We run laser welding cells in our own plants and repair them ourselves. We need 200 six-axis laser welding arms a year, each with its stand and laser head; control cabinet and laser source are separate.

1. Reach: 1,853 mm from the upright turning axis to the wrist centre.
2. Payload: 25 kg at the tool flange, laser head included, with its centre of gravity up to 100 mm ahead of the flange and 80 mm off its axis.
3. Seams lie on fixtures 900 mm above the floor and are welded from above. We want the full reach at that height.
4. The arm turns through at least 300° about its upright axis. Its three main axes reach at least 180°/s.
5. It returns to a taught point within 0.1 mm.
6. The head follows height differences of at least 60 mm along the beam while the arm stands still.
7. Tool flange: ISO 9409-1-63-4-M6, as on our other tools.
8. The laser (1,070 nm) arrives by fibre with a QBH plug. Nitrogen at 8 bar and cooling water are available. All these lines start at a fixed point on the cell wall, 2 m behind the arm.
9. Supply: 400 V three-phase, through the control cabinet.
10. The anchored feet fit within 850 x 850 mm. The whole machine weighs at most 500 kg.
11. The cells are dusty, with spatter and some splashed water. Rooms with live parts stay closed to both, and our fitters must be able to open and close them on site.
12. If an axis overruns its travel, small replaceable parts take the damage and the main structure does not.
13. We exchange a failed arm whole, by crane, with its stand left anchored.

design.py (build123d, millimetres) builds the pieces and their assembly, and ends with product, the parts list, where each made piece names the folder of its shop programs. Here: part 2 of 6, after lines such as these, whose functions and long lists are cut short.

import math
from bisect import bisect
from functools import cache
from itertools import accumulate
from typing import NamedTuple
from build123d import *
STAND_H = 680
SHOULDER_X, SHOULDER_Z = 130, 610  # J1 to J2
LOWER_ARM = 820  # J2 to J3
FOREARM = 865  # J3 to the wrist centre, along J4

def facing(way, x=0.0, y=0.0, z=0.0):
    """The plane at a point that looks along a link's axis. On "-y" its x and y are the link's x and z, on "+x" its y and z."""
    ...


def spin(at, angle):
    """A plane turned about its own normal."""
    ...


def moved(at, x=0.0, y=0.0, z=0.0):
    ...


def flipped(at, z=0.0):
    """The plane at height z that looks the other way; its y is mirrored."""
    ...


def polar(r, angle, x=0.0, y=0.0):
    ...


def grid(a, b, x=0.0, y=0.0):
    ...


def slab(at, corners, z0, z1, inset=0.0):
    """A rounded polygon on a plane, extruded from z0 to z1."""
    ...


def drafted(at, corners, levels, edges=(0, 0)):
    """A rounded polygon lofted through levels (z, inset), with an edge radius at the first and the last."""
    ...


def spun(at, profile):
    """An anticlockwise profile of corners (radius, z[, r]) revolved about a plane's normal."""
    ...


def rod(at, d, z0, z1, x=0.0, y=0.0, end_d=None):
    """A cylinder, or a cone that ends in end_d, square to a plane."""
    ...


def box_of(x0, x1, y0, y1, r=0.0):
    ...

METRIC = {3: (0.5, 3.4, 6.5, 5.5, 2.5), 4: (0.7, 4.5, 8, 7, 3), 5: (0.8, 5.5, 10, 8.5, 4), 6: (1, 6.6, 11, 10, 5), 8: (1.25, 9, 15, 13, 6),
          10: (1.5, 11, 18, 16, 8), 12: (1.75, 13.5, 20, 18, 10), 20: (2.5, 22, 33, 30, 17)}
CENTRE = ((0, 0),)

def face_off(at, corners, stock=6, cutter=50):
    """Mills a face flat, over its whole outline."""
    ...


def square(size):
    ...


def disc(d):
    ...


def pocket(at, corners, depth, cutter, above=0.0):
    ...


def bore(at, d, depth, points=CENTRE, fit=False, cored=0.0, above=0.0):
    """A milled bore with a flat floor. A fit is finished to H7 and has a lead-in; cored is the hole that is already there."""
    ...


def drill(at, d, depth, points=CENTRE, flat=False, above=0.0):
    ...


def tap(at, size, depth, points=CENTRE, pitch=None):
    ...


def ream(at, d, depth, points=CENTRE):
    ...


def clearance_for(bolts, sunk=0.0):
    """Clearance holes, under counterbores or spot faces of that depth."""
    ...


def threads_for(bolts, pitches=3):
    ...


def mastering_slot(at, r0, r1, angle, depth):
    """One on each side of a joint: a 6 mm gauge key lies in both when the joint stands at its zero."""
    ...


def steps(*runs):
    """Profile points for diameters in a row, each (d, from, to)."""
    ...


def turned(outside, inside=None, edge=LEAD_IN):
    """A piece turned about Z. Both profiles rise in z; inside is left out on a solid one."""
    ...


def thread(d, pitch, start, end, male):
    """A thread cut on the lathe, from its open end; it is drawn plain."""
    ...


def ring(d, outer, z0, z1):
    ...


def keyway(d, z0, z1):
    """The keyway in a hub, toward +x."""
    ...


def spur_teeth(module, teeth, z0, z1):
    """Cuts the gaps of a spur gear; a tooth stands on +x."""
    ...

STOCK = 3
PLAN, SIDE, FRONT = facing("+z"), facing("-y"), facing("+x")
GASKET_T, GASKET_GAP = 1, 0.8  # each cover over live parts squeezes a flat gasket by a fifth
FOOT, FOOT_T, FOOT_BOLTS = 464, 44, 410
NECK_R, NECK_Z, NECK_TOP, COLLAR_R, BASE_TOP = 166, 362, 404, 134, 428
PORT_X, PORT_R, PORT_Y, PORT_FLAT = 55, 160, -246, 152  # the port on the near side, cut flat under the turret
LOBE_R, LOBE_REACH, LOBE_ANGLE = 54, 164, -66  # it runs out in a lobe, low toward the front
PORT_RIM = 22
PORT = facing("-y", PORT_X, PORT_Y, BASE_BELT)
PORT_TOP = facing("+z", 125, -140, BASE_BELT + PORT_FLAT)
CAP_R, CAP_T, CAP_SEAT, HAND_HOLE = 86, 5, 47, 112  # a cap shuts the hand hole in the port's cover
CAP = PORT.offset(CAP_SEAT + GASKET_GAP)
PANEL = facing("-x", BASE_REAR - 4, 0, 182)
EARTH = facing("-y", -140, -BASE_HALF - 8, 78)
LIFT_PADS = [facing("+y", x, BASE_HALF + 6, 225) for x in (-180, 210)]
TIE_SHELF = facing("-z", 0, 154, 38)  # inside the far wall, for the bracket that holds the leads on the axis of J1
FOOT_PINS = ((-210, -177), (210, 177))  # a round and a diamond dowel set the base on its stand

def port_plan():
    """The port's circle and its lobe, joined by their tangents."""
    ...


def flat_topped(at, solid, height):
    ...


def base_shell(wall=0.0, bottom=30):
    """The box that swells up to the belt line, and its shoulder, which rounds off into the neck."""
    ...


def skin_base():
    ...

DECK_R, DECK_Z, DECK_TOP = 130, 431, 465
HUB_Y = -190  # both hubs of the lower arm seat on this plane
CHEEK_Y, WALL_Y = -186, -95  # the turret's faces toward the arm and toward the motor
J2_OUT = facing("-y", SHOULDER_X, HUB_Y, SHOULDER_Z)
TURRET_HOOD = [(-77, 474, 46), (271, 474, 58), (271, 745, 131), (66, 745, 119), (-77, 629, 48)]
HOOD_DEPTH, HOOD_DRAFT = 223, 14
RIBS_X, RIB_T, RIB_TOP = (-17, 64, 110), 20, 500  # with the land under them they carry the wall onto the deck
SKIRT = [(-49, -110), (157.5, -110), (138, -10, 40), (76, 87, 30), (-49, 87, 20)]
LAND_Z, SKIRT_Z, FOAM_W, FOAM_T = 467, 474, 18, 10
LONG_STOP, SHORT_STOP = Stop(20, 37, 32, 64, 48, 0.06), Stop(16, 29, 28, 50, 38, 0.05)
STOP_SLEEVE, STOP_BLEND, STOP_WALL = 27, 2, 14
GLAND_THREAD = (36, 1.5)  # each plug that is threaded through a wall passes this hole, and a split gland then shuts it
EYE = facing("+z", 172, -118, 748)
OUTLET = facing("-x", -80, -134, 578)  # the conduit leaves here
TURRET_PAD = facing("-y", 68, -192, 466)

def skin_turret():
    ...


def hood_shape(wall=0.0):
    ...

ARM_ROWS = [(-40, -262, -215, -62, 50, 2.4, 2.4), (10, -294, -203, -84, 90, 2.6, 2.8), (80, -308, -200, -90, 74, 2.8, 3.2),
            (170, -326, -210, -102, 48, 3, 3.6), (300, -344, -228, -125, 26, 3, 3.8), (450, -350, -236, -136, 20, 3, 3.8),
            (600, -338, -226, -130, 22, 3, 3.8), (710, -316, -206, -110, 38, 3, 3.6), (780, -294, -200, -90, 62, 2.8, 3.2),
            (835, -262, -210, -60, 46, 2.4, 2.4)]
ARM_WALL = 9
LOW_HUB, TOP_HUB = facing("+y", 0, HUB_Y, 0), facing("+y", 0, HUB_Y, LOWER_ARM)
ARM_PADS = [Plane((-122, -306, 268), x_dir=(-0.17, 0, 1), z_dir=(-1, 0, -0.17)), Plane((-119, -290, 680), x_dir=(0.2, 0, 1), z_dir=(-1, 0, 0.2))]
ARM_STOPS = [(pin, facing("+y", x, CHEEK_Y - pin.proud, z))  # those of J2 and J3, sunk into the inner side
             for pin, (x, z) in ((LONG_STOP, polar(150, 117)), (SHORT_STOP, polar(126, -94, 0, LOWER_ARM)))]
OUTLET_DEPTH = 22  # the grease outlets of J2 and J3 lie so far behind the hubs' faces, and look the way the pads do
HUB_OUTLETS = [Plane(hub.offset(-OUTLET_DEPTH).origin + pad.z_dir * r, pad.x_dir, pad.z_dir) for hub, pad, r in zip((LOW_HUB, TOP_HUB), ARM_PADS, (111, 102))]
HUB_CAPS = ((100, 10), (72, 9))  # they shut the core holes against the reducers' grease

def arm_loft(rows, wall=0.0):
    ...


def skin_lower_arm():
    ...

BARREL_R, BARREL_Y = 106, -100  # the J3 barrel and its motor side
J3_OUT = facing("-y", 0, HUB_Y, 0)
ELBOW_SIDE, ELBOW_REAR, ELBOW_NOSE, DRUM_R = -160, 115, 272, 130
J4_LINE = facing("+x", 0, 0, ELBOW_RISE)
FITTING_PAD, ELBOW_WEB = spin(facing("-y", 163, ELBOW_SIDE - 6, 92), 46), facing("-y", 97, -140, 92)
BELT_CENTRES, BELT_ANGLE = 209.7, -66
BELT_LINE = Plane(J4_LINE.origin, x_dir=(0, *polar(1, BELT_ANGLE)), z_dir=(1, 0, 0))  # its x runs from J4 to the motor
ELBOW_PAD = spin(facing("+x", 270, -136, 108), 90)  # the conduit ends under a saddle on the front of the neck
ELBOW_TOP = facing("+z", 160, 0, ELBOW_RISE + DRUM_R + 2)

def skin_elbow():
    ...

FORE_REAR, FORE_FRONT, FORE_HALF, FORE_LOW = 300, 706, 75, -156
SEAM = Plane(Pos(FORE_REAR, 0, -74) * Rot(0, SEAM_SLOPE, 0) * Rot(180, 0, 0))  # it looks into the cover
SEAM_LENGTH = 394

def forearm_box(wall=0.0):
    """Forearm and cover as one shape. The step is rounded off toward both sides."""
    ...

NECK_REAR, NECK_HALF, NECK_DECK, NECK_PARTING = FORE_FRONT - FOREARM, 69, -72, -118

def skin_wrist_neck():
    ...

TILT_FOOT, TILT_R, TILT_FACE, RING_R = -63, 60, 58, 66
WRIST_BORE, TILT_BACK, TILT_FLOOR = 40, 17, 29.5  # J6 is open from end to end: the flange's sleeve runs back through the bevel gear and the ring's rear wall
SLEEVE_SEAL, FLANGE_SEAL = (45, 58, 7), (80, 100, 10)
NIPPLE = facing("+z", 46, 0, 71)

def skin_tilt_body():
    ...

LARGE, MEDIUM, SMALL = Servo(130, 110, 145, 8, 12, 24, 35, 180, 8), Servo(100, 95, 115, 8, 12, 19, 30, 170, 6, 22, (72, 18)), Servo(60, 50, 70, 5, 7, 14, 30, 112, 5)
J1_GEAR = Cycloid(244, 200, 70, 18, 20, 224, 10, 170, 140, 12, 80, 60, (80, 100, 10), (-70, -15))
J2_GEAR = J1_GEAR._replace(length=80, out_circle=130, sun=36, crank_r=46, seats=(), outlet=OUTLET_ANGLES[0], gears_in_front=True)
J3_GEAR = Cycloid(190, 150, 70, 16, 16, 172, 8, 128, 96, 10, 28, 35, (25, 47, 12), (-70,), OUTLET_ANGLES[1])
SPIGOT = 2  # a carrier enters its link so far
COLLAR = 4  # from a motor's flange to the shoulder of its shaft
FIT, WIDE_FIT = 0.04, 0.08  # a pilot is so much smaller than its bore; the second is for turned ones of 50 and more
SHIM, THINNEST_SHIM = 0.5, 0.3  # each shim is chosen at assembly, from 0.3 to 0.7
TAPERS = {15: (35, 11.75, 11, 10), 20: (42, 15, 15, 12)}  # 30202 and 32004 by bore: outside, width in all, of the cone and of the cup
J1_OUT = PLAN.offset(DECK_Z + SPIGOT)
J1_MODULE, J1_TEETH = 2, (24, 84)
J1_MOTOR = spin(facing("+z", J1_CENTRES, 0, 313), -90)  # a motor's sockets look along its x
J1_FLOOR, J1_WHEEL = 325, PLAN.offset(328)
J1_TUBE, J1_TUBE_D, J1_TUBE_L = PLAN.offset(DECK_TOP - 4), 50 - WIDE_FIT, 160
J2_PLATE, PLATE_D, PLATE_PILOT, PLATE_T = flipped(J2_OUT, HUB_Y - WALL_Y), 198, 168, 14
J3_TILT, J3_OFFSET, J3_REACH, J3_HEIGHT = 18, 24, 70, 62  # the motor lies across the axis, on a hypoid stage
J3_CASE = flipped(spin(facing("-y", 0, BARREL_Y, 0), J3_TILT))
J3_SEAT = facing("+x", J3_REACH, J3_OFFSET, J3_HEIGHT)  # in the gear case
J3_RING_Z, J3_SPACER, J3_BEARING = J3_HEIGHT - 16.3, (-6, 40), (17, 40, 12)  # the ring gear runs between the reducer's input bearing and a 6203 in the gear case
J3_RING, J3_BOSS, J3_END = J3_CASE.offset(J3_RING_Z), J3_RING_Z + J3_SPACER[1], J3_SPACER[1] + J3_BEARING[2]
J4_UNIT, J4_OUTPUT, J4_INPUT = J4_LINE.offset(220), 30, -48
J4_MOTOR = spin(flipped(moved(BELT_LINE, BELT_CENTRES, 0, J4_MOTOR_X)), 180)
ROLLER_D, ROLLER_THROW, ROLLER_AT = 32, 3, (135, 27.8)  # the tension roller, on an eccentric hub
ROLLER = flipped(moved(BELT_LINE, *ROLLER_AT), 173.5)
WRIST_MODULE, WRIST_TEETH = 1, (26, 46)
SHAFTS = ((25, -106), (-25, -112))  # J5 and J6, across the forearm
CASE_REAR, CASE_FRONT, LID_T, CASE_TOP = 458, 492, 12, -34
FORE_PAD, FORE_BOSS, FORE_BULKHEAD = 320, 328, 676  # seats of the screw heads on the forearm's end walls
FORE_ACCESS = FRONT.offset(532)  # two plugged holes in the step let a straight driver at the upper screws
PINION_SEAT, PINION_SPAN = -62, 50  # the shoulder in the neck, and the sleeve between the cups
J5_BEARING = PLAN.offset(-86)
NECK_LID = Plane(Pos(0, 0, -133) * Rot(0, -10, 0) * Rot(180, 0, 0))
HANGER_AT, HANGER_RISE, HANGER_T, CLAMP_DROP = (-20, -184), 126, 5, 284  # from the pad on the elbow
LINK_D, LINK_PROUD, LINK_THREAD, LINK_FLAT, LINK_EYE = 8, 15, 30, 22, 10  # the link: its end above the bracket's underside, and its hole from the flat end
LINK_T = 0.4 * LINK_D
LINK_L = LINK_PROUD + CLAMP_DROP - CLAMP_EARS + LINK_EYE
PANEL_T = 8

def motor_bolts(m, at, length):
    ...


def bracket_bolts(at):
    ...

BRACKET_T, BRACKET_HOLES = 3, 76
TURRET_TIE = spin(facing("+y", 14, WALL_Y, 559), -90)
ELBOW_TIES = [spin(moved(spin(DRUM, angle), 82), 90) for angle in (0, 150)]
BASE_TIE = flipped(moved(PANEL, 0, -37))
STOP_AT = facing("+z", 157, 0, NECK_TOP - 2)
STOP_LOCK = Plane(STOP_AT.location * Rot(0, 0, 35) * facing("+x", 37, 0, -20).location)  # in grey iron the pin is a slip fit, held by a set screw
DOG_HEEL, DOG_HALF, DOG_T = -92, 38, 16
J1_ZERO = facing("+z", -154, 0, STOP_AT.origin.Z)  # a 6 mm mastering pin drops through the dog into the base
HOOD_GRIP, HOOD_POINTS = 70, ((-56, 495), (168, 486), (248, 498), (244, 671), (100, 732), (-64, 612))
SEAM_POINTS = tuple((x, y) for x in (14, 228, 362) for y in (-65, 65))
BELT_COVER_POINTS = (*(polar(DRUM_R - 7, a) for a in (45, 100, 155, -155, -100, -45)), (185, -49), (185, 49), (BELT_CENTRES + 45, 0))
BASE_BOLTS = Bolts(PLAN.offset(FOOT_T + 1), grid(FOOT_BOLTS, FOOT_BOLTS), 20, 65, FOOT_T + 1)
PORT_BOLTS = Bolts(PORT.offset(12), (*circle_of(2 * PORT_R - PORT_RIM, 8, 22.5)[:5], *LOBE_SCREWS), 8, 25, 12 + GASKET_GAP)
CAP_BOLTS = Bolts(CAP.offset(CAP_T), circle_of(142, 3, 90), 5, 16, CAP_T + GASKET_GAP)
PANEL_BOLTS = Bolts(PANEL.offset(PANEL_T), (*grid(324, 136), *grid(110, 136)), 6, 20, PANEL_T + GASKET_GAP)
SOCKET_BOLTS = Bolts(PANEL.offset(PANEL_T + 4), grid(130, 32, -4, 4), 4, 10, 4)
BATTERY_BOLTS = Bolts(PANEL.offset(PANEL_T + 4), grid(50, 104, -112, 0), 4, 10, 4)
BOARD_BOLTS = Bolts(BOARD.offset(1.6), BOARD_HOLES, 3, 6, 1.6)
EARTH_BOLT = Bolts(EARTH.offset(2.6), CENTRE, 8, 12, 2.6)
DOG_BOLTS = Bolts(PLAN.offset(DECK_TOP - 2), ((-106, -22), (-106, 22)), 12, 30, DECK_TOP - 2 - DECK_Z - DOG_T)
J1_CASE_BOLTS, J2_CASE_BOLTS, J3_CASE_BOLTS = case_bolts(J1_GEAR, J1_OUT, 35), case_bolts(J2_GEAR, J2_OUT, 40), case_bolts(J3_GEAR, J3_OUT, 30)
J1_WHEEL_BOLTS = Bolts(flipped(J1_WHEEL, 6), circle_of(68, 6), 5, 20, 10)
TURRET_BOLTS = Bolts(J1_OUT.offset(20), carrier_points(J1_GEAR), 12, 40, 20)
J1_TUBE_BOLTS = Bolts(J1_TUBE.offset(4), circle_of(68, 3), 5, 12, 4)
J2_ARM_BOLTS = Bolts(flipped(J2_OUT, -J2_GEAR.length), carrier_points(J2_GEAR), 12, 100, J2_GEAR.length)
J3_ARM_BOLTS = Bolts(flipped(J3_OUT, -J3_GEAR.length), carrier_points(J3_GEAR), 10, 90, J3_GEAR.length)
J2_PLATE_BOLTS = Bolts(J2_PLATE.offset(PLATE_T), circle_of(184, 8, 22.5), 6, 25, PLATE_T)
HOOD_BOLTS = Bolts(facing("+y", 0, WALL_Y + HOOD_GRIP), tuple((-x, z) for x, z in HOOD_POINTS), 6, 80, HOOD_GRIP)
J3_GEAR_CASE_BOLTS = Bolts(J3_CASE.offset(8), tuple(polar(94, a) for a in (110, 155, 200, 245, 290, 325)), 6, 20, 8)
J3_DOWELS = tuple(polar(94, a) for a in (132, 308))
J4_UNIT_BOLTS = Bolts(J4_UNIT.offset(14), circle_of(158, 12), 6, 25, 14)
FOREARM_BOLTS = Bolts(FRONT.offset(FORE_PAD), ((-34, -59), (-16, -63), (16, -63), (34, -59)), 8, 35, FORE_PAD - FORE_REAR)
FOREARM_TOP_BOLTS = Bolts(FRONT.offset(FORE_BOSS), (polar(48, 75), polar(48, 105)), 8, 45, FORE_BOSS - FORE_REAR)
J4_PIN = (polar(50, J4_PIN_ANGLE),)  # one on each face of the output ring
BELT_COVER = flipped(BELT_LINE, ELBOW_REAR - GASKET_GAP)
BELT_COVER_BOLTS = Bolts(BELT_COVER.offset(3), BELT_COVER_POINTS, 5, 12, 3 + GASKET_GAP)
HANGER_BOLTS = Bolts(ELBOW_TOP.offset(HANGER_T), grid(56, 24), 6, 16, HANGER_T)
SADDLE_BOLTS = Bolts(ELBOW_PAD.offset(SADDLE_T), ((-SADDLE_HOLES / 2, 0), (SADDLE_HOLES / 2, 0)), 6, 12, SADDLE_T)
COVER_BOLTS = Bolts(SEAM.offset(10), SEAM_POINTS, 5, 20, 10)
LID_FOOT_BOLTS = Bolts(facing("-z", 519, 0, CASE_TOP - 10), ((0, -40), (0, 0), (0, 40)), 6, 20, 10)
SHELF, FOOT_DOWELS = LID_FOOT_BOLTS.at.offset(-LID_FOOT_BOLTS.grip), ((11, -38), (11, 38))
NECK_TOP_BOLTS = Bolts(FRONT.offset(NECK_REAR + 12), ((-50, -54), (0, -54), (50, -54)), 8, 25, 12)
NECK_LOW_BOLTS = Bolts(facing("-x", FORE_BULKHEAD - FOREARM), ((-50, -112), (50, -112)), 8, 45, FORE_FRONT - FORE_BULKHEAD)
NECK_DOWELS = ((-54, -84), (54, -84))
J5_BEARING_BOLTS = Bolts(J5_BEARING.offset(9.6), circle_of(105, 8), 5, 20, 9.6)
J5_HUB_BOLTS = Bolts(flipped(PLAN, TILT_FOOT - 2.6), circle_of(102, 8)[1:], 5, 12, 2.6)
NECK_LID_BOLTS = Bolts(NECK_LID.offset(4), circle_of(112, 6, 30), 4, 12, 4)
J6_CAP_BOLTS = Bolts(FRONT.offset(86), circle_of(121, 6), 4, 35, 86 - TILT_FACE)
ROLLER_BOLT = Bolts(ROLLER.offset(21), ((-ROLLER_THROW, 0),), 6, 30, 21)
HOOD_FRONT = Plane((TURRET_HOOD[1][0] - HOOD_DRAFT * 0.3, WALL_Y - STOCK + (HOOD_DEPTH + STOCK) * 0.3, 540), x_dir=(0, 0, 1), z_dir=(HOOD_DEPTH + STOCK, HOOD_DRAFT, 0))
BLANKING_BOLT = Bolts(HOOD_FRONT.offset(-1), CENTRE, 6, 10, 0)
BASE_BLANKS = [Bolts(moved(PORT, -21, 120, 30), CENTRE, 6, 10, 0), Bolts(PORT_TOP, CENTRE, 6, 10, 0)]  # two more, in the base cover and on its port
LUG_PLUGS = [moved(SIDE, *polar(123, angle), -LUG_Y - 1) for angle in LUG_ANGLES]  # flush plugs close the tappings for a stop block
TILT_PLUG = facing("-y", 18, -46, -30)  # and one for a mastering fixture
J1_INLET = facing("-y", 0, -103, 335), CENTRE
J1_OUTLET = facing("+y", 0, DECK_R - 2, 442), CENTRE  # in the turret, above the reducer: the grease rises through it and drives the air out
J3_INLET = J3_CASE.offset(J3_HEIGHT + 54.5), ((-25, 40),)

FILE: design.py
IN_FOREARM, IN_ARM, ON_ARM = Pos(FOREARM, 0, 0), Pos(-SHOULDER_X, 0, -SHOULDER_Z), Pos(0, 0, LOWER_ARM)


def grease_ports(ports, depth, on=PLAN, spot_face=0.0):
    """Tappings for taper plugs M8 x 1, in a piece that is drawn on the plane."""
    face, points = Plane(on.location.inverse() * ports[0].location), ports[1]
    if spot_face:
        drill(face, 15, 0, points, flat=True, above=spot_face)
    tap(face, 8, depth, points, pitch=1)


def within(bolts, at):
    """The screws as a piece sees them that is drawn on the plane."""
    return bolts.on(at.location.inverse())


# ---------------------------------------------------------------- castings: each is its skin less its core, then machined
BASE_WALL, NECK_ROOF = 7, 372  # the roof of the neck runs on under the reducer's seat, 23 thick


@cache
def core_base():
    with BuildPart() as core:
        add(base_shell(BASE_WALL))
        add(slab(PLAN, box_of(-186, 186, -176, 176, 30), -40, 34))
        add(slab(PLAN, box_of(-170, 170, -214, 214, 16), -40, 33))
        add(slab(PLAN, box_of(-214, 214, -160, 160, 16), -40, 32))
        add(spun(PLAN, [(0, 340), (NECK_R - 10, 340), (NECK_R - 10, NECK_ROOF, 8), (0, NECK_ROOF)]))
        add(spun(PLAN, [(0, 310), (106, 310, 8), (108, 350, 12), (138, NECK_ROOF + 2), (138, 420), (0, 420)]), mode=Mode.SUBTRACT)  # gear room, flared into the roof
        add(slab(J1_MOTOR, box_of(-66, 66, -66, 66, 14), -STOCK, 24), mode=Mode.SUBTRACT)
        add(rod(J1_MOTOR, 76, 0, 90), mode=Mode.SUBTRACT)
        add(slab(STOP_AT, box_of(-36, 60, -36, 36, 16), -LONG_STOP.seat - 10, 0), mode=Mode.SUBTRACT)
        add([slab(pad, box_of(-20, 20, -20, 20, 14), -34, 0) for pad in LIFT_PADS], mode=Mode.SUBTRACT)
        add(slab(TIE_SHELF, box_of(-50, 50, -30, 13, 8), -20, STOCK), mode=Mode.SUBTRACT)
        add(slab(PANEL, box_of(-180, 180, -80, 80), -26, 0), mode=Mode.SUBTRACT)
        add(rod(EARTH, 30, -24, 0), mode=Mode.SUBTRACT)
        add(slab(PANEL, box_of(-151, 151, -58, 58, 10), -40, 45))
        add(flat_topped(PORT, drafted(PORT, port_plan(), [(-104, 38), (-66, 9), (-32, 9), (-24, PORT_RIM), (45, PORT_RIM)]), PORT_FLAT - 9))
        add(spun(PLAN, [(0, 300), (22, 300), (22, J1_FLOOR + STOCK, 3), (94, J1_FLOOR + STOCK, 4), (96, 399, 3), (119, 399, 3), (119, 470), (0, 470)]))
    return core.part


def reducer_seat(g, out, mouth):
    """Room for the flange and the pilot bore for the case of a cycloidal reducer."""
    seat = g.lead + g.flange
    bore(out.offset(-mouth), g.od + 2, seat - mouth, cored=g.pilot - 12)
    bore(out.offset(-seat), g.pilot + FIT, g.length + 1 - seat, fit=True, cored=g.out_circle)  # the middle of H8


def motor_seat(m, at, length, passage, wall, spare=3):
    bore(flipped(at), m.pilot, 4, fit=True)
    bore(flipped(at, 4), passage, wall - 4)
    threads_for(motor_bolts(m, at, length), spare)


def make_base():
    with BuildPart() as part:
        add(skin_base())
        add(core_base(), mode=Mode.SUBTRACT)
        face_off(flipped(PLAN), square(FOOT + 4))
        drill(flipped(PLAN), 22, FOOT_T + 1, BASE_BOLTS.points)
        ream(flipped(PLAN), 10, 14, mirrored(FOOT_PINS))
        face_off(TIE_SHELF, box_of(-62, 62, -14, 26, 11), stock=4, cutter=20)
        threads_for(bracket_bolts(TIE_SHELF))
        face_off(flipped(J1_MOTOR), box_of(-68.5, 68.5, -68.5, 68.5, 14), stock=4, cutter=20)
        motor_seat(LARGE, J1_MOTOR, 25, 58, 51, spare=4)
        face_off(PLAN.offset(BASE_TOP), disc(2 * COLLAR_R + 8))
        reducer_seat(J1_GEAR, J1_OUT, J1_OUT.origin.Z - BASE_TOP)
        threads_for(J1_CASE_BOLTS)
        bore(PLAN.offset(J1_FLOOR), 180, 0, cored=40, above=8)
        bore(PLAN.offset(J1_FLOOR), 72, 8.3, fit=True, cored=40)  # shaft seal 50 x 72 x 8
        bore(PLAN.offset(J1_FLOOR - 8.3), 56, 8, cored=40)
        bore(STOP_AT, 38, 0, above=8)
        bore(STOP_AT, LONG_STOP.shank + 0.1, LONG_STOP.seat, fit=True)
        tap(STOP_LOCK, 8, 24)
        drill(PORT_TOP, 15, 0, flat=True, above=3)
        threads_for(BASE_BLANKS[1], pitches=2)
        drill(J1_ZERO, 15, 0, flat=True, above=3)
        ream(J1_ZERO, 6, 10)
        for way, y in (("-y", -FOOT / 2), ("+y", FOOT / 2)):  # flats under the washers
            for x in (-FOOT_BOLTS / 2, FOOT_BOLTS / 2):
                pocket(facing(way, x, y, FOOT_T - 2), box_of(-32, 32, 0, 22, 11), 48, 20)
        for pad in LIFT_PADS:
            drill(pad, 36, 0, flat=True, above=3)
            tap(pad, 12, 23)
        face_off(PORT.offset(-GASKET_GAP), disc(2 * (LOBE_REACH + LOBE_R) + 8))
        threads_for(PORT_BOLTS)
        grease_ports(J1_INLET, 13, spot_face=6)
        drill(EARTH, 36, 0, flat=True, above=4)
        threads_for(EARTH_BOLT)
        face_off(PANEL.offset(-GASKET_GAP), box_of(-176, 176, -82, 82))
        threads_for(PANEL_BOLTS)
    return part.part


LOBE_CROWN = [(52, -124, 22), (211, 0, 32), (52, 124, 22)]  # the cover swells over the lobe


@cache
def skin_base_cover():
    with BuildPart() as skin:
        add(drafted(PLAN, port_plan(), [(-STOCK, 0), (15, 1)], (0, 4)))
        add(spun(PLAN, [(0, 13), (139, 13), (CAP_R, CAP_SEAT + 2), (0, CAP_SEAT + 2)]))
        add(drafted(spin(PLAN, LOBE_ANGLE), LOBE_CROWN, [(13, 0), (30, 12)], (0, 8)))
        add(slab(FRONT, [(PORT_FLAT, -5), (PORT_R + 5, -5), (PORT_R + 5, 20), (PORT_FLAT - 1, 20)], -PORT_R, PORT_R), mode=Mode.SUBTRACT)
        add(rod(within(BASE_BLANKS[0], PORT).at, 16, -14, 1.5, end_d=14))
    return skin.part


def cover_print(play=0.0):
    return drafted(PLAN, port_plan(), [(-40 - play, 28 - play), (-STOCK, 26 - play)])


@cache
def core_base_cover():
    r = HAND_HOLE / 2
    with BuildPart() as core:
        add(cover_print())
        add(drafted(PLAN, port_plan(), [(-STOCK, 26), (7, 27)]))
        add(spun(PLAN, [(0, 0), (131, 0), (131, 9, 3), (84, CAP_SEAT - 8, 20), (r, CAP_SEAT - 8, 2), (r, CAP_SEAT + 2), (r - 2, 85), (0, 85)]))
        add(drafted(spin(PLAN, LOBE_ANGLE), LOBE_CROWN, [(4, 6), (22, 17)], (0, 3)))
    return core.part


def make_base_cover():
    with BuildPart() as part:
        add(skin_base_cover())
        add(core_base_cover(), mode=Mode.SUBTRACT)
        face_off(flipped(PLAN), disc(2 * (LOBE_REACH + LOBE_R) + 8))
        face_off(PLAN.offset(CAP_SEAT), disc(2 * CAP_R + 16), stock=3)
        clearance_for(within(PORT_BOLTS, PORT), sunk=6)
        threads_for(within(CAP_BOLTS, PORT))
        blank = within(BASE_BLANKS[0], PORT)
        drill(blank.at, 15, 0, flat=True, above=3)
        threads_for(blank)
    return part.part


@cache
def skin_base_cap():
    return spun(PLAN, [(0, -STOCK), (CAP_R, -STOCK), (CAP_R - 0.5, CAP_T + 1.5, 2), (40, CAP_T + 1.5, 5), (37, 45, 12), (0, 45)])


@cache
def core_base_cap():
    return spun(PLAN, [(0, -30), (33, -30), (35, -STOCK), (31.5, 40, 7), (0, 40)])


def make_base_cap():
    with BuildPart() as part:
        add(skin_base_cap())
        add(core_base_cap(), mode=Mode.SUBTRACT)
        face_off(flipped(PLAN), disc(2 * CAP_R + 8))
        clearance_for(within(CAP_BOLTS, CAP), sunk=2)
    return part.part


@cache
def core_turret():
    with BuildPart() as core:
        add(spun(J2_OUT, [(0, -130), (80, -130), (80, -77, 3), (96, -77, 3), (96, -34, 3), (119, -34, 3), (119, 2), (116, 40), (0, 40)]))
        add(drafted(SIDE, [(-60, 506, 12), (2, 506, 12), (-2, 650, 12), (-48, 602, 12), (-62, 598, 6)], [(60, -1), (170, 1)], (0, 4)))  # cable pocket
        add(drafted(SIDE, [(-60, 455, 10), (112, 455, 6), (112, 473, 6), (62, 489, 60), (16, 530, 60), (-10, 575, 8), (-60, 575, 8)], [(118, 0), (168, 1)], (4, 4)))
        for corners in ([(180, 484, 5), (222, 484, 8), (256, 530, 10), (256, 585, 5), (236, 585, 5), (212, 528, 40), (180, 508, 5)],
                        [(-20, 608, 5), (20, 608, 5), (26, 650, 60), (56, 692, 5), (42, 704, 5), (-20, 650, 5)]):
            add(drafted(SIDE, corners, [(62, -1), (118.5, 1)], (0, 3)))
        add(drafted(SIDE, [(-60, 506, 12), (256, 506, 12), (200, 680, 12), (0, 680, 12)], [(50, 0), (84, 0)]))
    return core.part


def make_turret():
    with BuildPart() as part:
        add(skin_turret())
        add(core_turret(), mode=Mode.SUBTRACT)
        bore(flipped(PLAN, DECK_Z), 2 * DECK_R + 6, 0, above=STOCK + 1)
        bore(flipped(PLAN, DECK_Z), J1_GEAR.carrier + FIT, SPIGOT, fit=True)
        bore(flipped(J1_OUT), 50, DECK_TOP - DECK_Z, fit=True)
        pocket(flipped(PLAN, DECK_Z), box_of(-146, DOG_HEEL + 0.05, -DOG_HALF - 0.05, DOG_HALF + 0.05, 10.5), DOG_T, 20)
        drill(flipped(J1_OUT), 6, J1_OUTLET[0].origin.Z - J1_OUT.origin.Z + 3, [(0, -grease_way(J1_GEAR))])
        bore(J1_TUBE, 84, 0, above=32, cored=48)
        clearance_for(TURRET_BOLTS, sunk=15)
        clearance_for(DOG_BOLTS, sunk=3)
        threads_for(J1_TUBE_BOLTS)
        face_off(EYE, box_of(-56, 24, -26, 24))
        tap(EYE, 12, 24)
        tap(J2_INLET, 10, 14, pitch=1)
        drill(J2_INLET, 6, 62)
        face_off(J2_OUT.offset(HUB_Y - CHEEK_Y), disc(266), stock=14, cutter=20)
        mastering_slot(J2_OUT.offset(HUB_Y - CHEEK_Y), 120, 136, 0, 3)
        reducer_seat(J2_GEAR, J2_OUT, CHEEK_Y - HUB_Y)
        threads_for(J2_CASE_BOLTS)
        face_off(TURRET_PAD, box_of(-60, 60, -30, 9, 11), stock=4, cutter=20)
        threads_for(bracket_bolts(TURRET_CLAMP))
        front, back, top = -RIBS_X[-1] - RIB_T - 9, 9 - RIBS_X[0], RIB_TOP + 9
        face_off(facing("+y", 0, WALL_Y), [(-300, 473.5, 42), (front, 473.5, 11), (front, top, 9), (back, top, 9), (back, 473.5, 11), (80, 473.5, 26), (80, 780, 42), (-300, 780, 42)],
                 stock=4, cutter=20)
        grease_ports(J1_OUTLET, 11, spot_face=3)
        drill(J1_OUTLET[0], 6, J1_OUTLET[0].origin.Y - grease_way(J1_GEAR) + 3)
        bore(J2_PLATE, PLATE_PILOT, 15, fit=True, cored=156)
        threads_for(J2_PLATE_BOLTS, pitches=10)
        threads_for(HOOD_BOLTS)
        threads_for(bracket_bolts(TURRET_TIE))
        face_off(OUTLET, box_of(-38, 38, -40, 50))
        tap(OUTLET, GLAND_THREAD[0], 22, pitch=GLAND_THREAD[1])
    return part.part


TURRET_CLAMP, J2_INLET = spin(moved(TURRET_PAD, 0, -6), 180), moved(EYE, -34, 13)
HOOD_WALL, SCALLOP_L = 6, HOOD_DEPTH - HOOD_GRIP + 7


@cache
def core_turret_cover():
    with BuildPart() as core:
        add(hood_shape(HOOD_WALL))
        add([rod(HOOD_BOLTS.at, 24, -HOOD_GRIP - STOCK, SCALLOP_L, *p, end_d=32) for p in HOOD_BOLTS.points], mode=Mode.SUBTRACT)
        add(rod(HOOD_FRONT, 20, -3, -9.5, end_d=13), mode=Mode.SUBTRACT)
        add(drafted(SIDE, TURRET_HOOD, [(STOCK - WALL_Y, HOOD_WALL + 1), (45 - WALL_Y, HOOD_WALL + 4)]))
        add(slab(PLAN, [(max(x, -41), *rest) for x, *rest in SKIRT], 460, 496, inset=HOOD_WALL / 2))  # the window in the skirt, clear of the rear screw's boss
    return core.part


@cache
def skin_turret_cover():
    with BuildPart() as skin:
        add(hood_shape())
        add(slab(PLAN, SKIRT, SKIRT_Z, 500, inset=-HOOD_WALL / 2) & slab(SIDE, square(1200), -200, STOCK - WALL_Y))
        for (x, z), way in zip(HOOD_BOLTS.points, (-45, -90, -135, 153, 85, 20)):  # a scallop over each screw
            add(drafted(spin(moved(HOOD_BOLTS.at, x, z), way), box_of(-8, 40, -8, 8, 7.5), [(2, 0), (SCALLOP_L, -3.5)]), mode=Mode.SUBTRACT)
    return skin.part


def make_turret_cover():
    with BuildPart() as part:
        add(skin_turret_cover())
        add(core_turret_cover(), mode=Mode.SUBTRACT)
        face_off(facing("-y", 0, WALL_Y + GASKET_GAP), box_of(-82, 276, 470, 750))
        clearance_for(HOOD_BOLTS, sunk=4)
        drill(BLANKING_BOLT.at, 13, 0, flat=True, above=2)
        threads_for(BLANKING_BOLT, pitches=5)
    return part.part


@cache
def core_lower_arm():
    with BuildPart() as core:
        add(arm_loft([(-20, -280, -206, -70, 70, 2.5, 2.6), *ARM_ROWS[2:-1], (812, -282, -204, -76, 56, 2.6, 2.8)], ARM_WALL))
        add(spun(LOW_HUB, [(0, -81), (57, -81, 58), (100, -47, 8), (100, -33, 5), (0, -33)]))
        add(spun(TOP_HUB, [(0, -90), (39, -90, 4), (43, -72, 8), (90, -51, 8), (90, -33, 5), (0, -33)]))
        for hub, d in ((LOW_HUB, 176), (TOP_HUB, 134)):
            add(spun(hub, [(0, -34), (d / 2, -34, 10), (d / 2 + 20, 0), (0, 0)]), mode=Mode.SUBTRACT)
        for pad in ARM_PADS:
            add(slab(pad, box_of(-52, 52, -14, 14, 12), -22, 0), mode=Mode.SUBTRACT)
        for (pin, seat), toward in zip(ARM_STOPS, (0, 180)):  # each stop pin's boss runs into the nearer edge, and a web ties it to the outer side
            r = pin.shank / 2 + STOP_WALL - 1
            add(slab(spin(seat, toward), box_of(-r, 3 * r, -r, r, r - 0.5), -pin.seat - 8, 12), mode=Mode.SUBTRACT)
            add(slab(spin(seat, toward), box_of(2 - r, 3 * r, -8, 8, 7), -110, 0), mode=Mode.SUBTRACT)
        add(rod(LOW_HUB, 90, -60, 70))
        add(rod(TOP_HUB, 64, -60, 70))
    return core.part


def make_lower_arm():
    with BuildPart() as part:
        add(skin_lower_arm())
        add(core_lower_arm(), mode=Mode.SUBTRACT)
        for hub, g, bolts in ((LOW_HUB, J2_GEAR, J2_ARM_BOLTS.on(IN_ARM)), (TOP_HUB, J3_GEAR, J3_ARM_BOLTS.on(ON_ARM))):
            face_off(hub.offset(SPIGOT), disc(g.od + 26))
            bore(hub.offset(SPIGOT), g.carrier + FIT, SPIGOT, fit=True, cored=60)
            threads_for(bolts)
        for hub, (d, width) in zip((LOW_HUB, TOP_HUB), HUB_CAPS):
            bore(hub, d, width + 1, fit=True, cored=d - 14)
        mastering_slot(LOW_HUB.offset(SPIGOT), 116, 126, 180, 14)
        mastering_slot(TOP_HUB.offset(SPIGOT), 102, 112, 0, 10)
        for pin, seat in ARM_STOPS:
            bore(seat, pin.recess, 0, above=pin.proud - 14)
            bore(seat, pin.shank, pin.seat, fit=True)
        pocket(spin(LOW_HUB, 180 - J2_GEAR.outlet), box_of(46, grease_way(J2_GEAR), -2, 2, 2), 2, 3)  # it bleeds the room of J2's first stage to the outlet
        for hub, outlet, g in zip((LOW_HUB, TOP_HUB), HUB_OUTLETS, (J2_GEAR, J3_GEAR)):
            drill(hub, 6, OUTLET_DEPTH + 3.5, [polar(grease_way(g), 180 - g.outlet)])
            grease_ports((outlet, CENTRE), 11, spot_face=4)
            drill(outlet, 5, -outlet.to_local_coords(hub.origin).Z - grease_way(g))
        for pad in ARM_PADS:
            face_off(pad, box_of(-66, 66, -18, 18, 11), stock=4, cutter=20)
            threads_for(bracket_bolts(pad))
    return part.part


ELBOW_INLET = facing("+x", 245, -62, 133)  # the wrist's leads and the air go in here, under the drum
FITTING_HOLES = ((-16, 0), (16, 0))


@cache
def core_elbow():
    with BuildPart() as core:
        add(slab(SIDE, [(99, -44, 6), (200, 26, 30), (238, 78, 30), (256, 150, 8), (138, 150, 8), (138, 68, 10), (100, 68, 6)], 110, 150))
        add(slab(SIDE, box_of(139, 238, 109, 200, 8), 8, 124))
        add(slab(FRONT, [(-200, 112), (ELBOW_SIDE + 3, 112), (-74, 262), (-200, 262)], 0, 300), mode=Mode.SUBTRACT)
        add(slab(SIDE, box_of(139, 173, 135, 200), -15, 20))
        add(spun(J4_LINE, [(0, 70), (DRUM_R - 14, 70), (DRUM_R - 14, 190, 30), (107, 214, 3), (99, 214, 3), (99, 166, 3), (0, 166)]))
        add(slab(BELT_LINE, box_of(0, BELT_CENTRES + 38, -42, 42, 34), 70, 173))
        add(rod(J4_LINE, 196, 174, 300), mode=Mode.SUBTRACT)
        add(slab(ELBOW_PAD, box_of(-34, 34, -9, 9, 8), -21, 0), mode=Mode.SUBTRACT)
        add(spun(J4_LINE, [(0, 150), (66, 150), (66, 224, 3), (85, 224, 3), (85, 320), (0, 320)]))
        add(spun(J3_OUT, [(0, -130), (55, -130), (55, -67, 3), (71, -67, 3), (71, -28, 3), (92, -28, 3), (92, 2), (89, 40), (0, 40)]))
    return core.part


def make_elbow():
    with BuildPart() as part:
        add(skin_elbow())
        add(core_elbow(), mode=Mode.SUBTRACT)
        face_off(J3_OUT.offset(HUB_Y - CHEEK_Y), disc(2 * BARREL_R + 6), stock=14, cutter=20)
        mastering_slot(J3_OUT.offset(HUB_Y - CHEEK_Y), 102, 112, 180, 10)
        reducer_seat(J3_GEAR, J3_OUT, CHEEK_Y - HUB_Y)
        bore(J3_OUT.offset(-J3_GEAR.length - 1), 118, 23, cored=106)
        threads_for(J3_CASE_BOLTS)
        drill(FITTING_PAD, 15, 0, FITTING_HOLES, flat=True, above=3)
        tap(FITTING_PAD, 8, 10, FITTING_HOLES)
        tap(ELBOW_WEB, 8, 10)
        for seat, (size, pitch, spot_face) in zip(LUG_PLUGS, ((16, 1.5, 20), (8, 1, 15))):
            drill(seat, spot_face, 0, flat=True, above=2)
            tap(seat, size, 13, pitch=pitch)
        face_off(facing("+y", 0, BARREL_Y), [(-BARREL_R - 8, -125, 11), (125, -125, 11), (125, 125, 11), (-BARREL_R - 0.5, 125, 11), (-BARREL_R - 0.5, -5)], stock=4, cutter=20)
        threads_for(J3_GEAR_CASE_BOLTS)
        ream(J3_CASE, 6, 7, J3_DOWELS)
        face_off(J4_LINE.offset(ELBOW_NOSE), disc(204))
        mastering_slot(J4_LINE.offset(ELBOW_NOSE), 85, 102, 0, 3)
        bore(J4_LINE.offset(ELBOW_NOSE), 178, ELBOW_NOSE - J4_UNIT.origin.X, cored=128)
        bore(J4_UNIT, 140, 55, fit=True, cored=128)
        threads_for(J4_UNIT_BOLTS, pitches=2)
        face_off(flipped(J4_MOTOR), box_of(-38, 38, -38, 38, 11), cutter=20)
        motor_seat(SMALL, J4_MOTOR, 16, 36, 10)
        face_off(ELBOW_PAD, box_of(-42, 42, -17, 17, 11), stock=4, cutter=20)
        threads_for(SADDLE_BOLTS)
        bore(ELBOW_INLET, 52, 0, above=6)
        tap(ELBOW_INLET, GLAND_THREAD[0], 11, pitch=GLAND_THREAD[1])
        face_off(BELT_COVER.offset(-GASKET_GAP), [(-145, -145, 140), (105, -145, 60), (140, -70, 0), (275, -70, 40), (275, 70, 40), (140, 70, 0), (105, 145, 60), (-145, 145, 140)], stock=4, cutter=20)
        threads_for(BELT_COVER_BOLTS)
        bore(ROLLER, ROLLER_D + 2 * ROLLER_THROW + 2, 0, ROLLER_BOLT.points, above=ROLLER.origin.X - ELBOW_REAR)
        threads_for(ROLLER_BOLT, pitches=5)
        for seat in ELBOW_TIES:
            face_off(seat, box_of(-53, 53, -20, 20, 11), stock=4, cutter=20)
            threads_for(bracket_bolts(seat))
        face_off(ELBOW_TOP, box_of(-46, 46, -28, 28))
        threads_for(HANGER_BOLTS, pitches=2)
    return part.part


J3_CASE_PLAN = [(-72, -72, 70), (40, -72, 46), (J3_REACH + 5, J3_OFFSET - 58, 12), (J3_REACH + 5, J3_OFFSET + 56, 14), (20, J3_OFFSET + 56, 60), (-72, 68, 68)]


@cache
def skin_j3_gear_case():
    with BuildPart() as skin:
        add(spun(PLAN, [(0, -STOCK), (BARREL_R, -STOCK), (BARREL_R - 0.5, 10, 3), (0, 10)]))
        add(drafted(PLAN, J3_CASE_PLAN, [(-STOCK, 0), (J3_HEIGHT + 55, 2.5)], (0, 8)))
    return skin.part


@cache
def core_j3_gear_case():
    with BuildPart() as core:
        add(drafted(PLAN, [(-63, -63, 61), (36, -63, 38), (J3_REACH - 12, -38, 12), (J3_REACH - 12, J3_OFFSET + 47, 12), (20, J3_OFFSET + 47, 50), (-63, 60, 59)], [(-40, 2), (-STOCK, 0), (J3_HEIGHT + 46, 3)], (0, 6)))
        add(spun(PLAN, [(17, J3_BOSS - 2), (26, J3_BOSS - 2), (27, J3_HEIGHT + 50), (16, J3_HEIGHT + 50)]), mode=Mode.SUBTRACT)  # boss for the input shaft's bearing
    return core.part

def make_j3_gear_case():
    with BuildPart() as part:
        add(skin_j3_gear_case())
        add(core_j3_gear_case(), mode=Mode.SUBTRACT)
        face_off(flipped(PLAN), square(2 * BARREL_R + 8))
        ream(flipped(PLAN), 6, 6, [(x, -y) for x, y in J3_DOWELS])
        bore(flipped(PLAN, J3_BOSS), 56, 0, cored=30, above=3)
        bore(flipped(PLAN, J3_BOSS), J3_BEARING[1], J3_BEARING[2] + SHIM, fit=True, cored=30)
        clearance_for(within(J3_GEAR_CASE_BOLTS, J3_CASE), sunk=3)
        grease_ports(J3_INLET, 11, J3_CASE, spot_face=2)
        face_off(J3_SEAT, box_of(-90, 70, -51.6, 70, 11), stock=8, cutter=20)
        motor_seat(MEDIUM, flipped(J3_SEAT), 25, 56, 18, spare=9)  # the wide passage lets the motor duck under the elbow's neck
    return part.part


def seam_bosses(z0, z1, half, lean):
    """Bosses along both side walls for the cover's screws."""
    return [drafted(moved(SEAM, x, math.copysign(75, y)), box_of(-half, half, -10 - half, 10 + half, half - 0.5), [(z0, 0), (z1, lean)]) for x, y in SEAM_POINTS]


@cache
def skin_forearm():
    with BuildPart() as skin:
        add(forearm_box())
        add(slab(SEAM, box_of(-50, SEAM_LENGTH - STOCK, -100, 100), STOCK, 150), mode=Mode.SUBTRACT)
    return skin.part


@cache
def core_forearm():
    with BuildPart() as core:
        add(forearm_box(6))
        add(slab(PLAN, box_of(FORE_PAD - 2, FORE_BULKHEAD - STOCK, -80, 80), -200, 100), mode=Mode.INTERSECT)
        add(slab(FRONT, box_of(-44, 44, -90, -50, 6), FORE_REAR, FORE_PAD + 2), mode=Mode.SUBTRACT)
        add(slab(FRONT, box_of(-21, 21, 38, 70, 6), FORE_REAR, FORE_BOSS + 2), mode=Mode.SUBTRACT)
        add(slab(FORE_ACCESS, box_of(-26, 26, 33, 70, 8), -12, 30), mode=Mode.SUBTRACT)
        add(slab(SIDE, box_of(510, 580, CASE_TOP - STOCK, -14, 4), -80, 80), mode=Mode.SUBTRACT)  # shelf for the gear case
        add(seam_bosses(-22, 20, 8, 0), mode=Mode.SUBTRACT)
        add(rod(FRONT, 44, FORE_REAR - 50, FORE_PAD + 10))
    return core.part


def make_forearm():
    with BuildPart() as part:
        add(skin_forearm())
        add(core_forearm(), mode=Mode.SUBTRACT)
        rear = flipped(FRONT, FORE_REAR)
        face_off(rear, square(170))
        bore(rear, 74, 4, fit=True, cored=40)
        for bolts in (FOREARM_BOLTS, FOREARM_TOP_BOLTS):
            drill(rear, 9, bolts.grip + 3, mirrored(bolts.points))
        ream(rear, 6, 9, mirrored(J4_PIN))
        front = FRONT.offset(FORE_FRONT)
        face_off(front, box_of(-80, 80, -162, -34))
        drill(front, 22, 36, SHAFTS)
        drill(front, 15, 36, FOREARM_BOLTS.points)  # the lower screws go in through these, and the neck shuts them
        drill(FORE_ACCESS, 20, 0, FOREARM_TOP_BOLTS.points, flat=True, above=14)
        tap(FORE_ACCESS, 16, 15, FOREARM_TOP_BOLTS.points, pitch=1.5)
        drill(front, 9, 36, NECK_LOW_BOLTS.points)
        threads_for(NECK_TOP_BOLTS.on(IN_FOREARM))
        ream(front, 6, 10, NECK_DOWELS)
        face_off(SEAM, box_of(-24, SEAM_LENGTH, -92, 92, 11), stock=36, cutter=20)
        threads_for(COVER_BOLTS)
        pocket(facing("-z", FORE_PAD, 0, -82), box_of(0, 22, -54, 54, 11), 33, 20)  # seats of the screw heads on both end walls
        pocket(facing("-z", FORE_BOSS, 0, 36), box_of(0, 22, -31, 31, 11), 18, 20)
        pocket(facing("-z", FORE_BULKHEAD, 0, -124), box_of(-7, 0, -62, 62, 3.5), 20, 6, above=3)
        face_off(facing("-z", 524, 0, CASE_TOP), box_of(-26, 16, -56.5, 56.5, 11), stock=4, cutter=20)
        threads_for(LID_FOOT_BOLTS)
        ream(SHELF, 5, 8, FOOT_DOWELS)
    return part.part


@cache
def core_forearm_cover():
    with BuildPart() as core:
        add(forearm_box(4.5))
        add(drafted(SEAM, box_of(8, SEAM_LENGTH - 8, -90, 90), [(-STOCK, 0), (100, 3)]), mode=Mode.INTERSECT)
        add(seam_bosses(-12, 100, 11, -3), mode=Mode.SUBTRACT)
        add(drafted(SEAM, box_of(30, SEAM_LENGTH - 30, -50, 50, 10), [(-35, 3), (0, 0)]))
    return core.part.transform_shape(SEAM.forward_transform)


@cache
def skin_forearm_cover():
    with BuildPart() as skin:
        add(forearm_box())
        add(drafted(SEAM, box_of(2, SEAM_LENGTH - 1.5, -90, 90), [(-STOCK, 0), (100, 3)]), mode=Mode.INTERSECT)
        add(seam_bosses(11.5, 100, 7, -2), mode=Mode.SUBTRACT)  # scallops over the screws
    return skin.part.transform_shape(SEAM.forward_transform)


def make_forearm_cover():
    with BuildPart() as part:
        add(skin_forearm_cover())
        add(core_forearm_cover(), mode=Mode.SUBTRACT)
        face_off(flipped(PLAN, GASKET_GAP), box_of(-4, SEAM_LENGTH + 4, -80, 80))
        clearance_for(within(COVER_BOLTS, SEAM), sunk=3)
    return part.part


@cache
def core_wrist_neck():
    with BuildPart() as core:
        add(spun(PLAN, [(0, -175), (42, -175), (44, NECK_PARTING), (44, -82, 3), (56, -82, 3), (56, -70), (54, -45), (0, -45)]))
        add([spun(moved(FRONT, *p), [(0, NECK_REAR - 35), *steps((29, NECK_REAR - 35, PINION_SEAT - STOCK), (14, PINION_SEAT - STOCK, -25)), (0, -25)]) for p in SHAFTS])
    return core.part


NECK_HOLES = ((-46, -134), (-24, -137), (-2, -136), (44, -136))


def make_wrist_neck():
    with BuildPart() as part:
        add(skin_wrist_neck())
        add(core_wrist_neck(), mode=Mode.SUBTRACT)
        deck, rear = PLAN.offset(NECK_DECK), facing("-x", NECK_REAR)
        face_off(deck, box_of(-84, 90, -86, 86, 11), stock=4, cutter=20)
        mastering_slot(deck, 62, 78, 112.5, 3)
        bore(deck, 120, NECK_DECK - J5_BEARING.origin.Z, fit=True, cored=84)
        bore(J5_BEARING, 96, 64, cored=84)
        threads_for(J5_BEARING_BOLTS)
        pocket(facing("+z", NECK_REAR + 12, 0, -40), box_of(0, 18, -86, 86, 9), 23, 16)
        face_off(rear, box_of(-78, 78, -160, -36))
        shafts = [(-y, z) for y, z in SHAFTS]
        bore(rear, TAPERS[15][0], PINION_SEAT - NECK_REAR, shafts, fit=True)
        drill(rear.offset(NECK_REAR - PINION_SEAT), 31, 5, shafts, flat=True)
        drill(rear.offset(NECK_REAR - PINION_SEAT - 5), 19.5, 28, shafts, flat=True)  # the pinions measure 17.8 over their teeth
        drill(rear, 16, 85, NECK_HOLES)  # they lighten the neck
        drill(rear, 9, 18, NECK_TOP_BOLTS.points)
        threads_for(NECK_LOW_BOLTS)
        ream(rear, 6, 8, NECK_DOWELS)
        bore(NECK_LID, 128, 0, cored=80, above=8)
        threads_for(NECK_LID_BOLTS)
    return part.part


@cache
def core_tilt_body():
    with BuildPart() as core:
        add(rod(FRONT, 102, 33, 90))
        add(rod(FRONT, WRIST_BORE + 1, -30, 40))
        add(rod(PLAN, 68, -95, -44))
    return core.part


def make_tilt_body():
    with BuildPart() as part:
        add(skin_tilt_body())
        add(core_tilt_body(), mode=Mode.SUBTRACT)
        foot, front = flipped(PLAN, TILT_FOOT), FRONT.offset(TILT_FACE)
        face_off(foot, square(130))
        mastering_slot(foot, 56, 65, -112.5, 10)
        bore(foot, 88, 15, fit=True, cored=64)
        bore(foot.offset(-15), 81, 7.5)
        threads_for(J5_HUB_BOLTS)
        face_off(front, square(150))
        bore(front, 110, TILT_FACE - TILT_FLOOR, fit=True)
        track, seat, width = SLEEVE_SEAL
        bore(FRONT.offset(TILT_FLOOR), seat, width + 0.3, fit=True, cored=WRIST_BORE - 2)
        bore(FRONT.offset(TILT_FLOOR - width - 0.3), track + 2, 26, cored=WRIST_BORE - 2)
        threads_for(J6_CAP_BOLTS)
        tap(TILT_PLUG, 8, 10, pitch=1)
        drill(NIPPLE, 15, 0, flat=True, above=3)
        tap(NIPPLE, 6, 8)
        drill(NIPPLE, 3, 18)
    return part.part


# ---------------------------------------------------------------- stand
STAND, STAND_T, SOLE, SOLE_T, TUBE_WALL = 680, 23, 240, 15, 4
LEG = 150
STAND_PLATE = 25  # the top is faced from this after welding
LEG_AT = grid(STAND - LEG - 8, STAND - LEG - 8)
LEG_L, RAIL_L, RAIL = STAND_H - STAND_T - SOLE_T, STAND - 2 * LEG - 8, (100, 70)
ANCHORS = grid(196, 196)
STAND_PLAN = box_of(-STAND / 2, STAND / 2, -STAND / 2, STAND / 2, 14)


def make_stand_top():
    with BuildPart() as part:
        add(slab(PLAN, STAND_PLAN, -STAND_T, 0))
        face_off(PLAN, square(STAND + 4), stock=STAND_PLATE - STAND_T, cutter=80)
        ream(PLAN, 10, 12, FOOT_PINS)
        tap(PLAN, 20, STAND_T + 5, BASE_BOLTS.points)
    return part.part


def box_tube(width, height, length):
    with BuildPart() as part:
        with BuildSketch():
            RectangleRounded(width, height, 2.5 * TUBE_WALL)
            RectangleRounded(width - 2 * TUBE_WALL, height - 2 * TUBE_WALL, 1.5 * TUBE_WALL, mode=Mode.SUBTRACT)
        extrude(amount=length / 2, both=True)
    return part.part


def make_stand_leg():
    return box_tube(LEG, LEG, LEG_L)


def make_stand_rail():
    return box_tube(*RAIL, RAIL_L)


def make_stand_foot():
    with BuildPart() as part:
        with BuildSketch():
            RectangleRounded(SOLE, SOLE, 10)
            with Locations(*ANCHORS, (0, 0)):  # floor anchors, and a vent for the leg
                Circle(9, mode=Mode.SUBTRACT)
        extrude(amount=SOLE_T)
    return part.part


# ---------------------------------------------------------------- sheet metal
PANEL_SIZE = (342, 154, 11)
SOCKET_AT, BATTERY_AT, AIR_AT = (-4, 4), (-112, 0), (138, 34)  # on the connector plate
BASE_TIE_BOLTS = bracket_bolts(BASE_TIE)._replace(length=10)


def make_connector_plate():
    with BuildPart() as part:
        with BuildSketch():
            RectangleRounded(*PANEL_SIZE)
            with Locations(SOCKET_AT):  # cut-out of a heavy-duty housing, size 24B
                RectangleRounded(112, 36, 3, mode=Mode.SUBTRACT)
            with Locations(BATTERY_AT):
                RectangleRounded(62, 90, 4, mode=Mode.SUBTRACT)
        extrude(amount=PANEL_T)
        face = PLAN.offset(PANEL_T)
        drill(face, 6.6, PANEL_T + 1, PANEL_BOLTS.points)
        tap(face, 14, PANEL_T + 2.5, [AIR_AT], pitch=1)
        tap(face, 4, PANEL_T + 2, SOCKET_BOLTS.points + BATTERY_BOLTS.points)
        for bolts in (BOARD_BOLTS, BASE_TIE_BOLTS):
            tap(face, bolts.size, PANEL_T + 2.5, [tuple(within(bolts, PANEL).at.from_local_coords(p))[:2] for p in bolts.points])
    return part.part


BELT_COVER_PLAN = [(-DRUM_R, -DRUM_R, DRUM_R), (84, -DRUM_R, DRUM_R - 4), (120, -55, 4), (BELT_CENTRES + 53, -55, 44),
                   (BELT_CENTRES + 53, 55, 44), (120, 55, 4), (84, DRUM_R, DRUM_R - 4), (-DRUM_R, DRUM_R, DRUM_R)]
AIR_OUT_AT = (-99, -22)


def make_belt_cover():
    with BuildPart() as part:
        add(slab(PLAN, BELT_COVER_PLAN, 0, 3))
        with Locations(*BELT_COVER_POINTS):
            Hole(2.75)
        tap(PLAN.offset(3), 14, 5.5, [AIR_OUT_AT], pitch=1)
    return part.part


TAB_W, TAB_R, TIE_RIM = 40, 3, 16  # the upright of a tie bracket: its width, bend radius and rim
# by kind: the upright's inner face, the height of its slots, and whether the leads run up along it
TABS = {"short": (16, 24, False), "wide": (16, 24, False), "long": (22, -WALL_Y, False), "deep": (16, 120, True), "axis": (142, 22, True)}
TONGUE = -84  # the wide bracket's tongue holds the process bundle clear of the conduit's loop round J2


def tie_slots(y, lengthwise=False):
    """Two slots with a bridge between them."""
    return [box_of(k - 2, k + 2, y - 6, y + 6, 2) if lengthwise else box_of(-6, 6, y + k - 2, y + k + 2, 2) for k in (-8, 8)]


TONGUE_PLAN = [(-10, TONGUE - TIE_RIM, 6), (10, TONGUE - TIE_RIM, 6), (TAB_W / 2 - 3, 0), (3 - TAB_W / 2, 0)]


def tie_bracket(kind):
    """A foot for two screws, and an upright for cable ties."""
    t, (face, height, lengthwise) = BRACKET_T, TABS[kind]
    top = height + TIE_RIM
    with BuildPart() as part:
        with BuildSketch():
            RectangleRounded(BRACKET_HOLES + 22, 24, 8)
            with GridLocations(BRACKET_HOLES, 0, 2, 1):
                Circle(3.3, mode=Mode.SUBTRACT)
        extrude(amount=t)
        add(slab(FRONT, [(10, 0), (face + t, 0, TAB_R + t), (face + t, top), (face, top), (face, t, TAB_R), (10, t)], -TAB_W / 2, TAB_W / 2))
        add([slab(SIDE, slot, -face - 2 * t, 0) for slot in tie_slots(height, lengthwise)], mode=Mode.SUBTRACT)
        if kind == "wide":
            add(slab(PLAN, TONGUE_PLAN, 0, t))
            add([slab(PLAN, slot, 0, t) for slot in tie_slots(TONGUE)], mode=Mode.SUBTRACT)
    return part.part


def make_short_tie_bracket():
    return tie_bracket("short")


def make_wide_tie_bracket():
    return tie_bracket("wide")


def make_long_tie_bracket():
    return tie_bracket("long")


def make_base_tie_bracket():
    return tie_bracket("deep")


def make_axis_tie_bracket():
    return tie_bracket("axis")


HANGER_BENDS, HANGER_R, HANGER_TIP = (-42, -156), 10, -212
HANGER_SLOPE = math.degrees(math.atan2(HANGER_RISE, HANGER_BENDS[0] - HANGER_BENDS[1]))
HANGER_PLAN = [(-76, HANGER_TIP, 4), (14, HANGER_TIP, 4), (14, -142), (42, -56), (42, 22, 4), (-42, 22, 4), (-42, -56), (-76, -142)]


def make_hanger_bracket():
    t, r, (low, high), heel = HANGER_T, HANGER_R, HANGER_BENDS, HANGER_PLAN[4][1]
    shift = t * math.tan(math.radians(HANGER_SLOPE / 2))
    slope = Plane(Pos(0, low, 0) * Rot(-HANGER_SLOPE, 0, 0))
    with BuildPart() as part:
        add(slab(FRONT, [(HANGER_TIP, HANGER_RISE), (high, HANGER_RISE, r), (low, 0, r + t), (heel, 0), (heel, t), (low + shift, t, r),
                         (high + shift, HANGER_RISE + t, r + t), (HANGER_TIP, HANGER_RISE + t)], -100, 100))
        add(slab(slope, [(x, (y - low) / math.cos(math.radians(HANGER_SLOPE))) for x, y, *_ in HANGER_PLAN], -100, 100), mode=Mode.INTERSECT)
        ends = part.edges().filter_by(Axis.Z).group_by(Axis.Y)
        fillet([*ends[0], *ends[-1]], HANGER_PLAN[0][2])
        with Locations(*HANGER_BOLTS.points):
            Hole(3.3)
        with Locations(HANGER_AT):
            Hole(METRIC[LINK_D][1] / 2)
    return part.part


def make_hanger_link():
    """A rod with a thread at its top, and its foot hammered flat for the ring's upper screw."""
    flat, round_again = LINK_FLAT - LINK_L, LINK_FLAT + 1.2 * LINK_D - LINK_L
    with BuildPart() as part:
        with BuildSketch(PLAN.offset(flat)):
            Rectangle(1.96 * LINK_D, LINK_T)
        with BuildSketch(PLAN.offset(round_again)):
            Circle(LINK_D / 2)
        loft(ruled=True)
        extrude(part.faces().sort_by(Axis.Z)[0], amount=LINK_FLAT)
        extrude(part.faces().sort_by(Axis.Z)[-1], amount=-round_again)
        with Locations(moved(SIDE, 0, LINK_EYE - LINK_L)):
            Hole(3.3)
        thread(LINK_D, METRIC[LINK_D][0], 0, -LINK_THREAD, male=True)
    return part.part


# ---------------------------------------------------------------- gaskets
def screw_holes(bolts):
    with Locations(*bolts.points):
        Hole(METRIC[bolts.size][1] / 2)


def make_base_cover_gasket():
    with BuildPart() as part:
        add(flat_topped(PLAN, slab(PLAN, port_plan(), 0, GASKET_T), PORT_FLAT))
        add(slab(PLAN, port_plan(), 0, GASKET_T, inset=PORT_RIM), mode=Mode.SUBTRACT)
        screw_holes(PORT_BOLTS)
    return part.part


def make_base_cap_gasket():
    with BuildPart() as part:
        add(ring(HAND_HOLE, 2 * CAP_R, 0, GASKET_T))
        screw_holes(CAP_BOLTS)
    return part.part


def make_connector_plate_gasket():
    with BuildPart() as part:
        with BuildSketch():
            RectangleRounded(*PANEL_SIZE)
            RectangleRounded(302, 116, 10, mode=Mode.SUBTRACT)
        extrude(amount=GASKET_T)
        screw_holes(PANEL_BOLTS)
    return part.part


def make_turret_cover_gasket():
    """It ends at the skirt's foam strip; a dab of sealant shuts both corners."""
    with BuildPart() as part:
        add(slab(PLAN, TURRET_HOOD, 0, GASKET_T))
        add(slab(PLAN, TURRET_HOOD, 0, GASKET_T, inset=HOOD_WALL + 1) - [rod(PLAN, 24, 0, GASKET_T, *p) for p in HOOD_POINTS], mode=Mode.SUBTRACT)
        add(slab(PLAN, box_of(-38, 151, LAND_Z, RIB_TOP), 0, GASKET_T), mode=Mode.SUBTRACT)
        screw_holes(HOOD_BOLTS._replace(points=HOOD_POINTS))
    return part.part


def make_turret_skirt_seal():
    with BuildPart() as part:
        add(slab(PLAN, SKIRT, 0, FOAM_T, inset=-FOAM_W / 2))
        add(slab(PLAN, SKIRT, 0, FOAM_T, inset=FOAM_W / 2), mode=Mode.SUBTRACT)
        split(bisect_by=facing("+y", 0, WALL_Y + STOCK))
    return part.part


def make_belt_cover_gasket():
    with BuildPart() as part:
        add(slab(PLAN, BELT_COVER_PLAN, 0, GASKET_T))
        add(slab(PLAN, BELT_COVER_PLAN, 0, GASKET_T, inset=14), mode=Mode.SUBTRACT)
        screw_holes(BELT_COVER_BOLTS)
    return part.part


def make_forearm_cover_gasket():
    rim = [(2, -74.5, 1), (SEAM_LENGTH - 1.5, -72.5, 1), (SEAM_LENGTH - 1.5, 72.5, 1), (2, 74.5, 1)]
    with BuildPart() as part:
        add(slab(PLAN, rim, 0, GASKET_T))
        add(slab(PLAN, rim, 0, GASKET_T, inset=6) - [rod(PLAN, 17, 0, GASKET_T, *p) for p in SEAM_POINTS], mode=Mode.SUBTRACT)
        screw_holes(COVER_BOLTS)
    return part.part


# ---------------------------------------------------------------- turned and milled pieces of the drives
def tip_d(module, teeth):
    return module * (teeth + 2)


def motor_pinion(m, module, teeth, hub, face):
    end = m.shaft_length + 0.5
    with BuildPart() as part:
        turned(steps((hub, COLLAR, end - face), (tip_d(module, teeth), end - face, end)), steps((m.shaft + 0.01, COLLAR, end)), 0.3)
        keyway(m.shaft, COLLAR, end)
        spur_teeth(module, teeth, end - face, end)
    return part.part


def make_j1_pinion():
    return motor_pinion(LARGE, J1_MODULE, J1_TEETH[0], 38, 21.5)


def make_wrist_pinion():
    return motor_pinion(SMALL, WRIST_MODULE, WRIST_TEETH[0], 23, 12.5)


def make_j1_centre_gear():
    with BuildPart() as part:
        turned(steps((tip_d(J1_MODULE, J1_TEETH[1]), 0, 20)), steps((54, 0, 16), (J1_GEAR.sun + 0.02, 16, 20)))
        clearance_for(within(J1_WHEEL_BOLTS, J1_WHEEL), sunk=6)
        spur_teeth(J1_MODULE, J1_TEETH[1], 0, 20)
    return part.part


def stop_pin(pin):
    """The thread takes a puller."""
    with BuildPart() as part:
        turned([*steps((pin.shank + pin.over, -pin.seat, 0)), (pin.neck / 2 + STOP_BLEND, 0), *steps((pin.neck, STOP_BLEND, pin.proud))], edge=1)
        tap(PLAN.offset(pin.proud), 6, 9)
    return part.part


def make_long_stop_pin():
    return stop_pin(LONG_STOP)


def make_short_stop_pin():
    return stop_pin(SHORT_STOP)
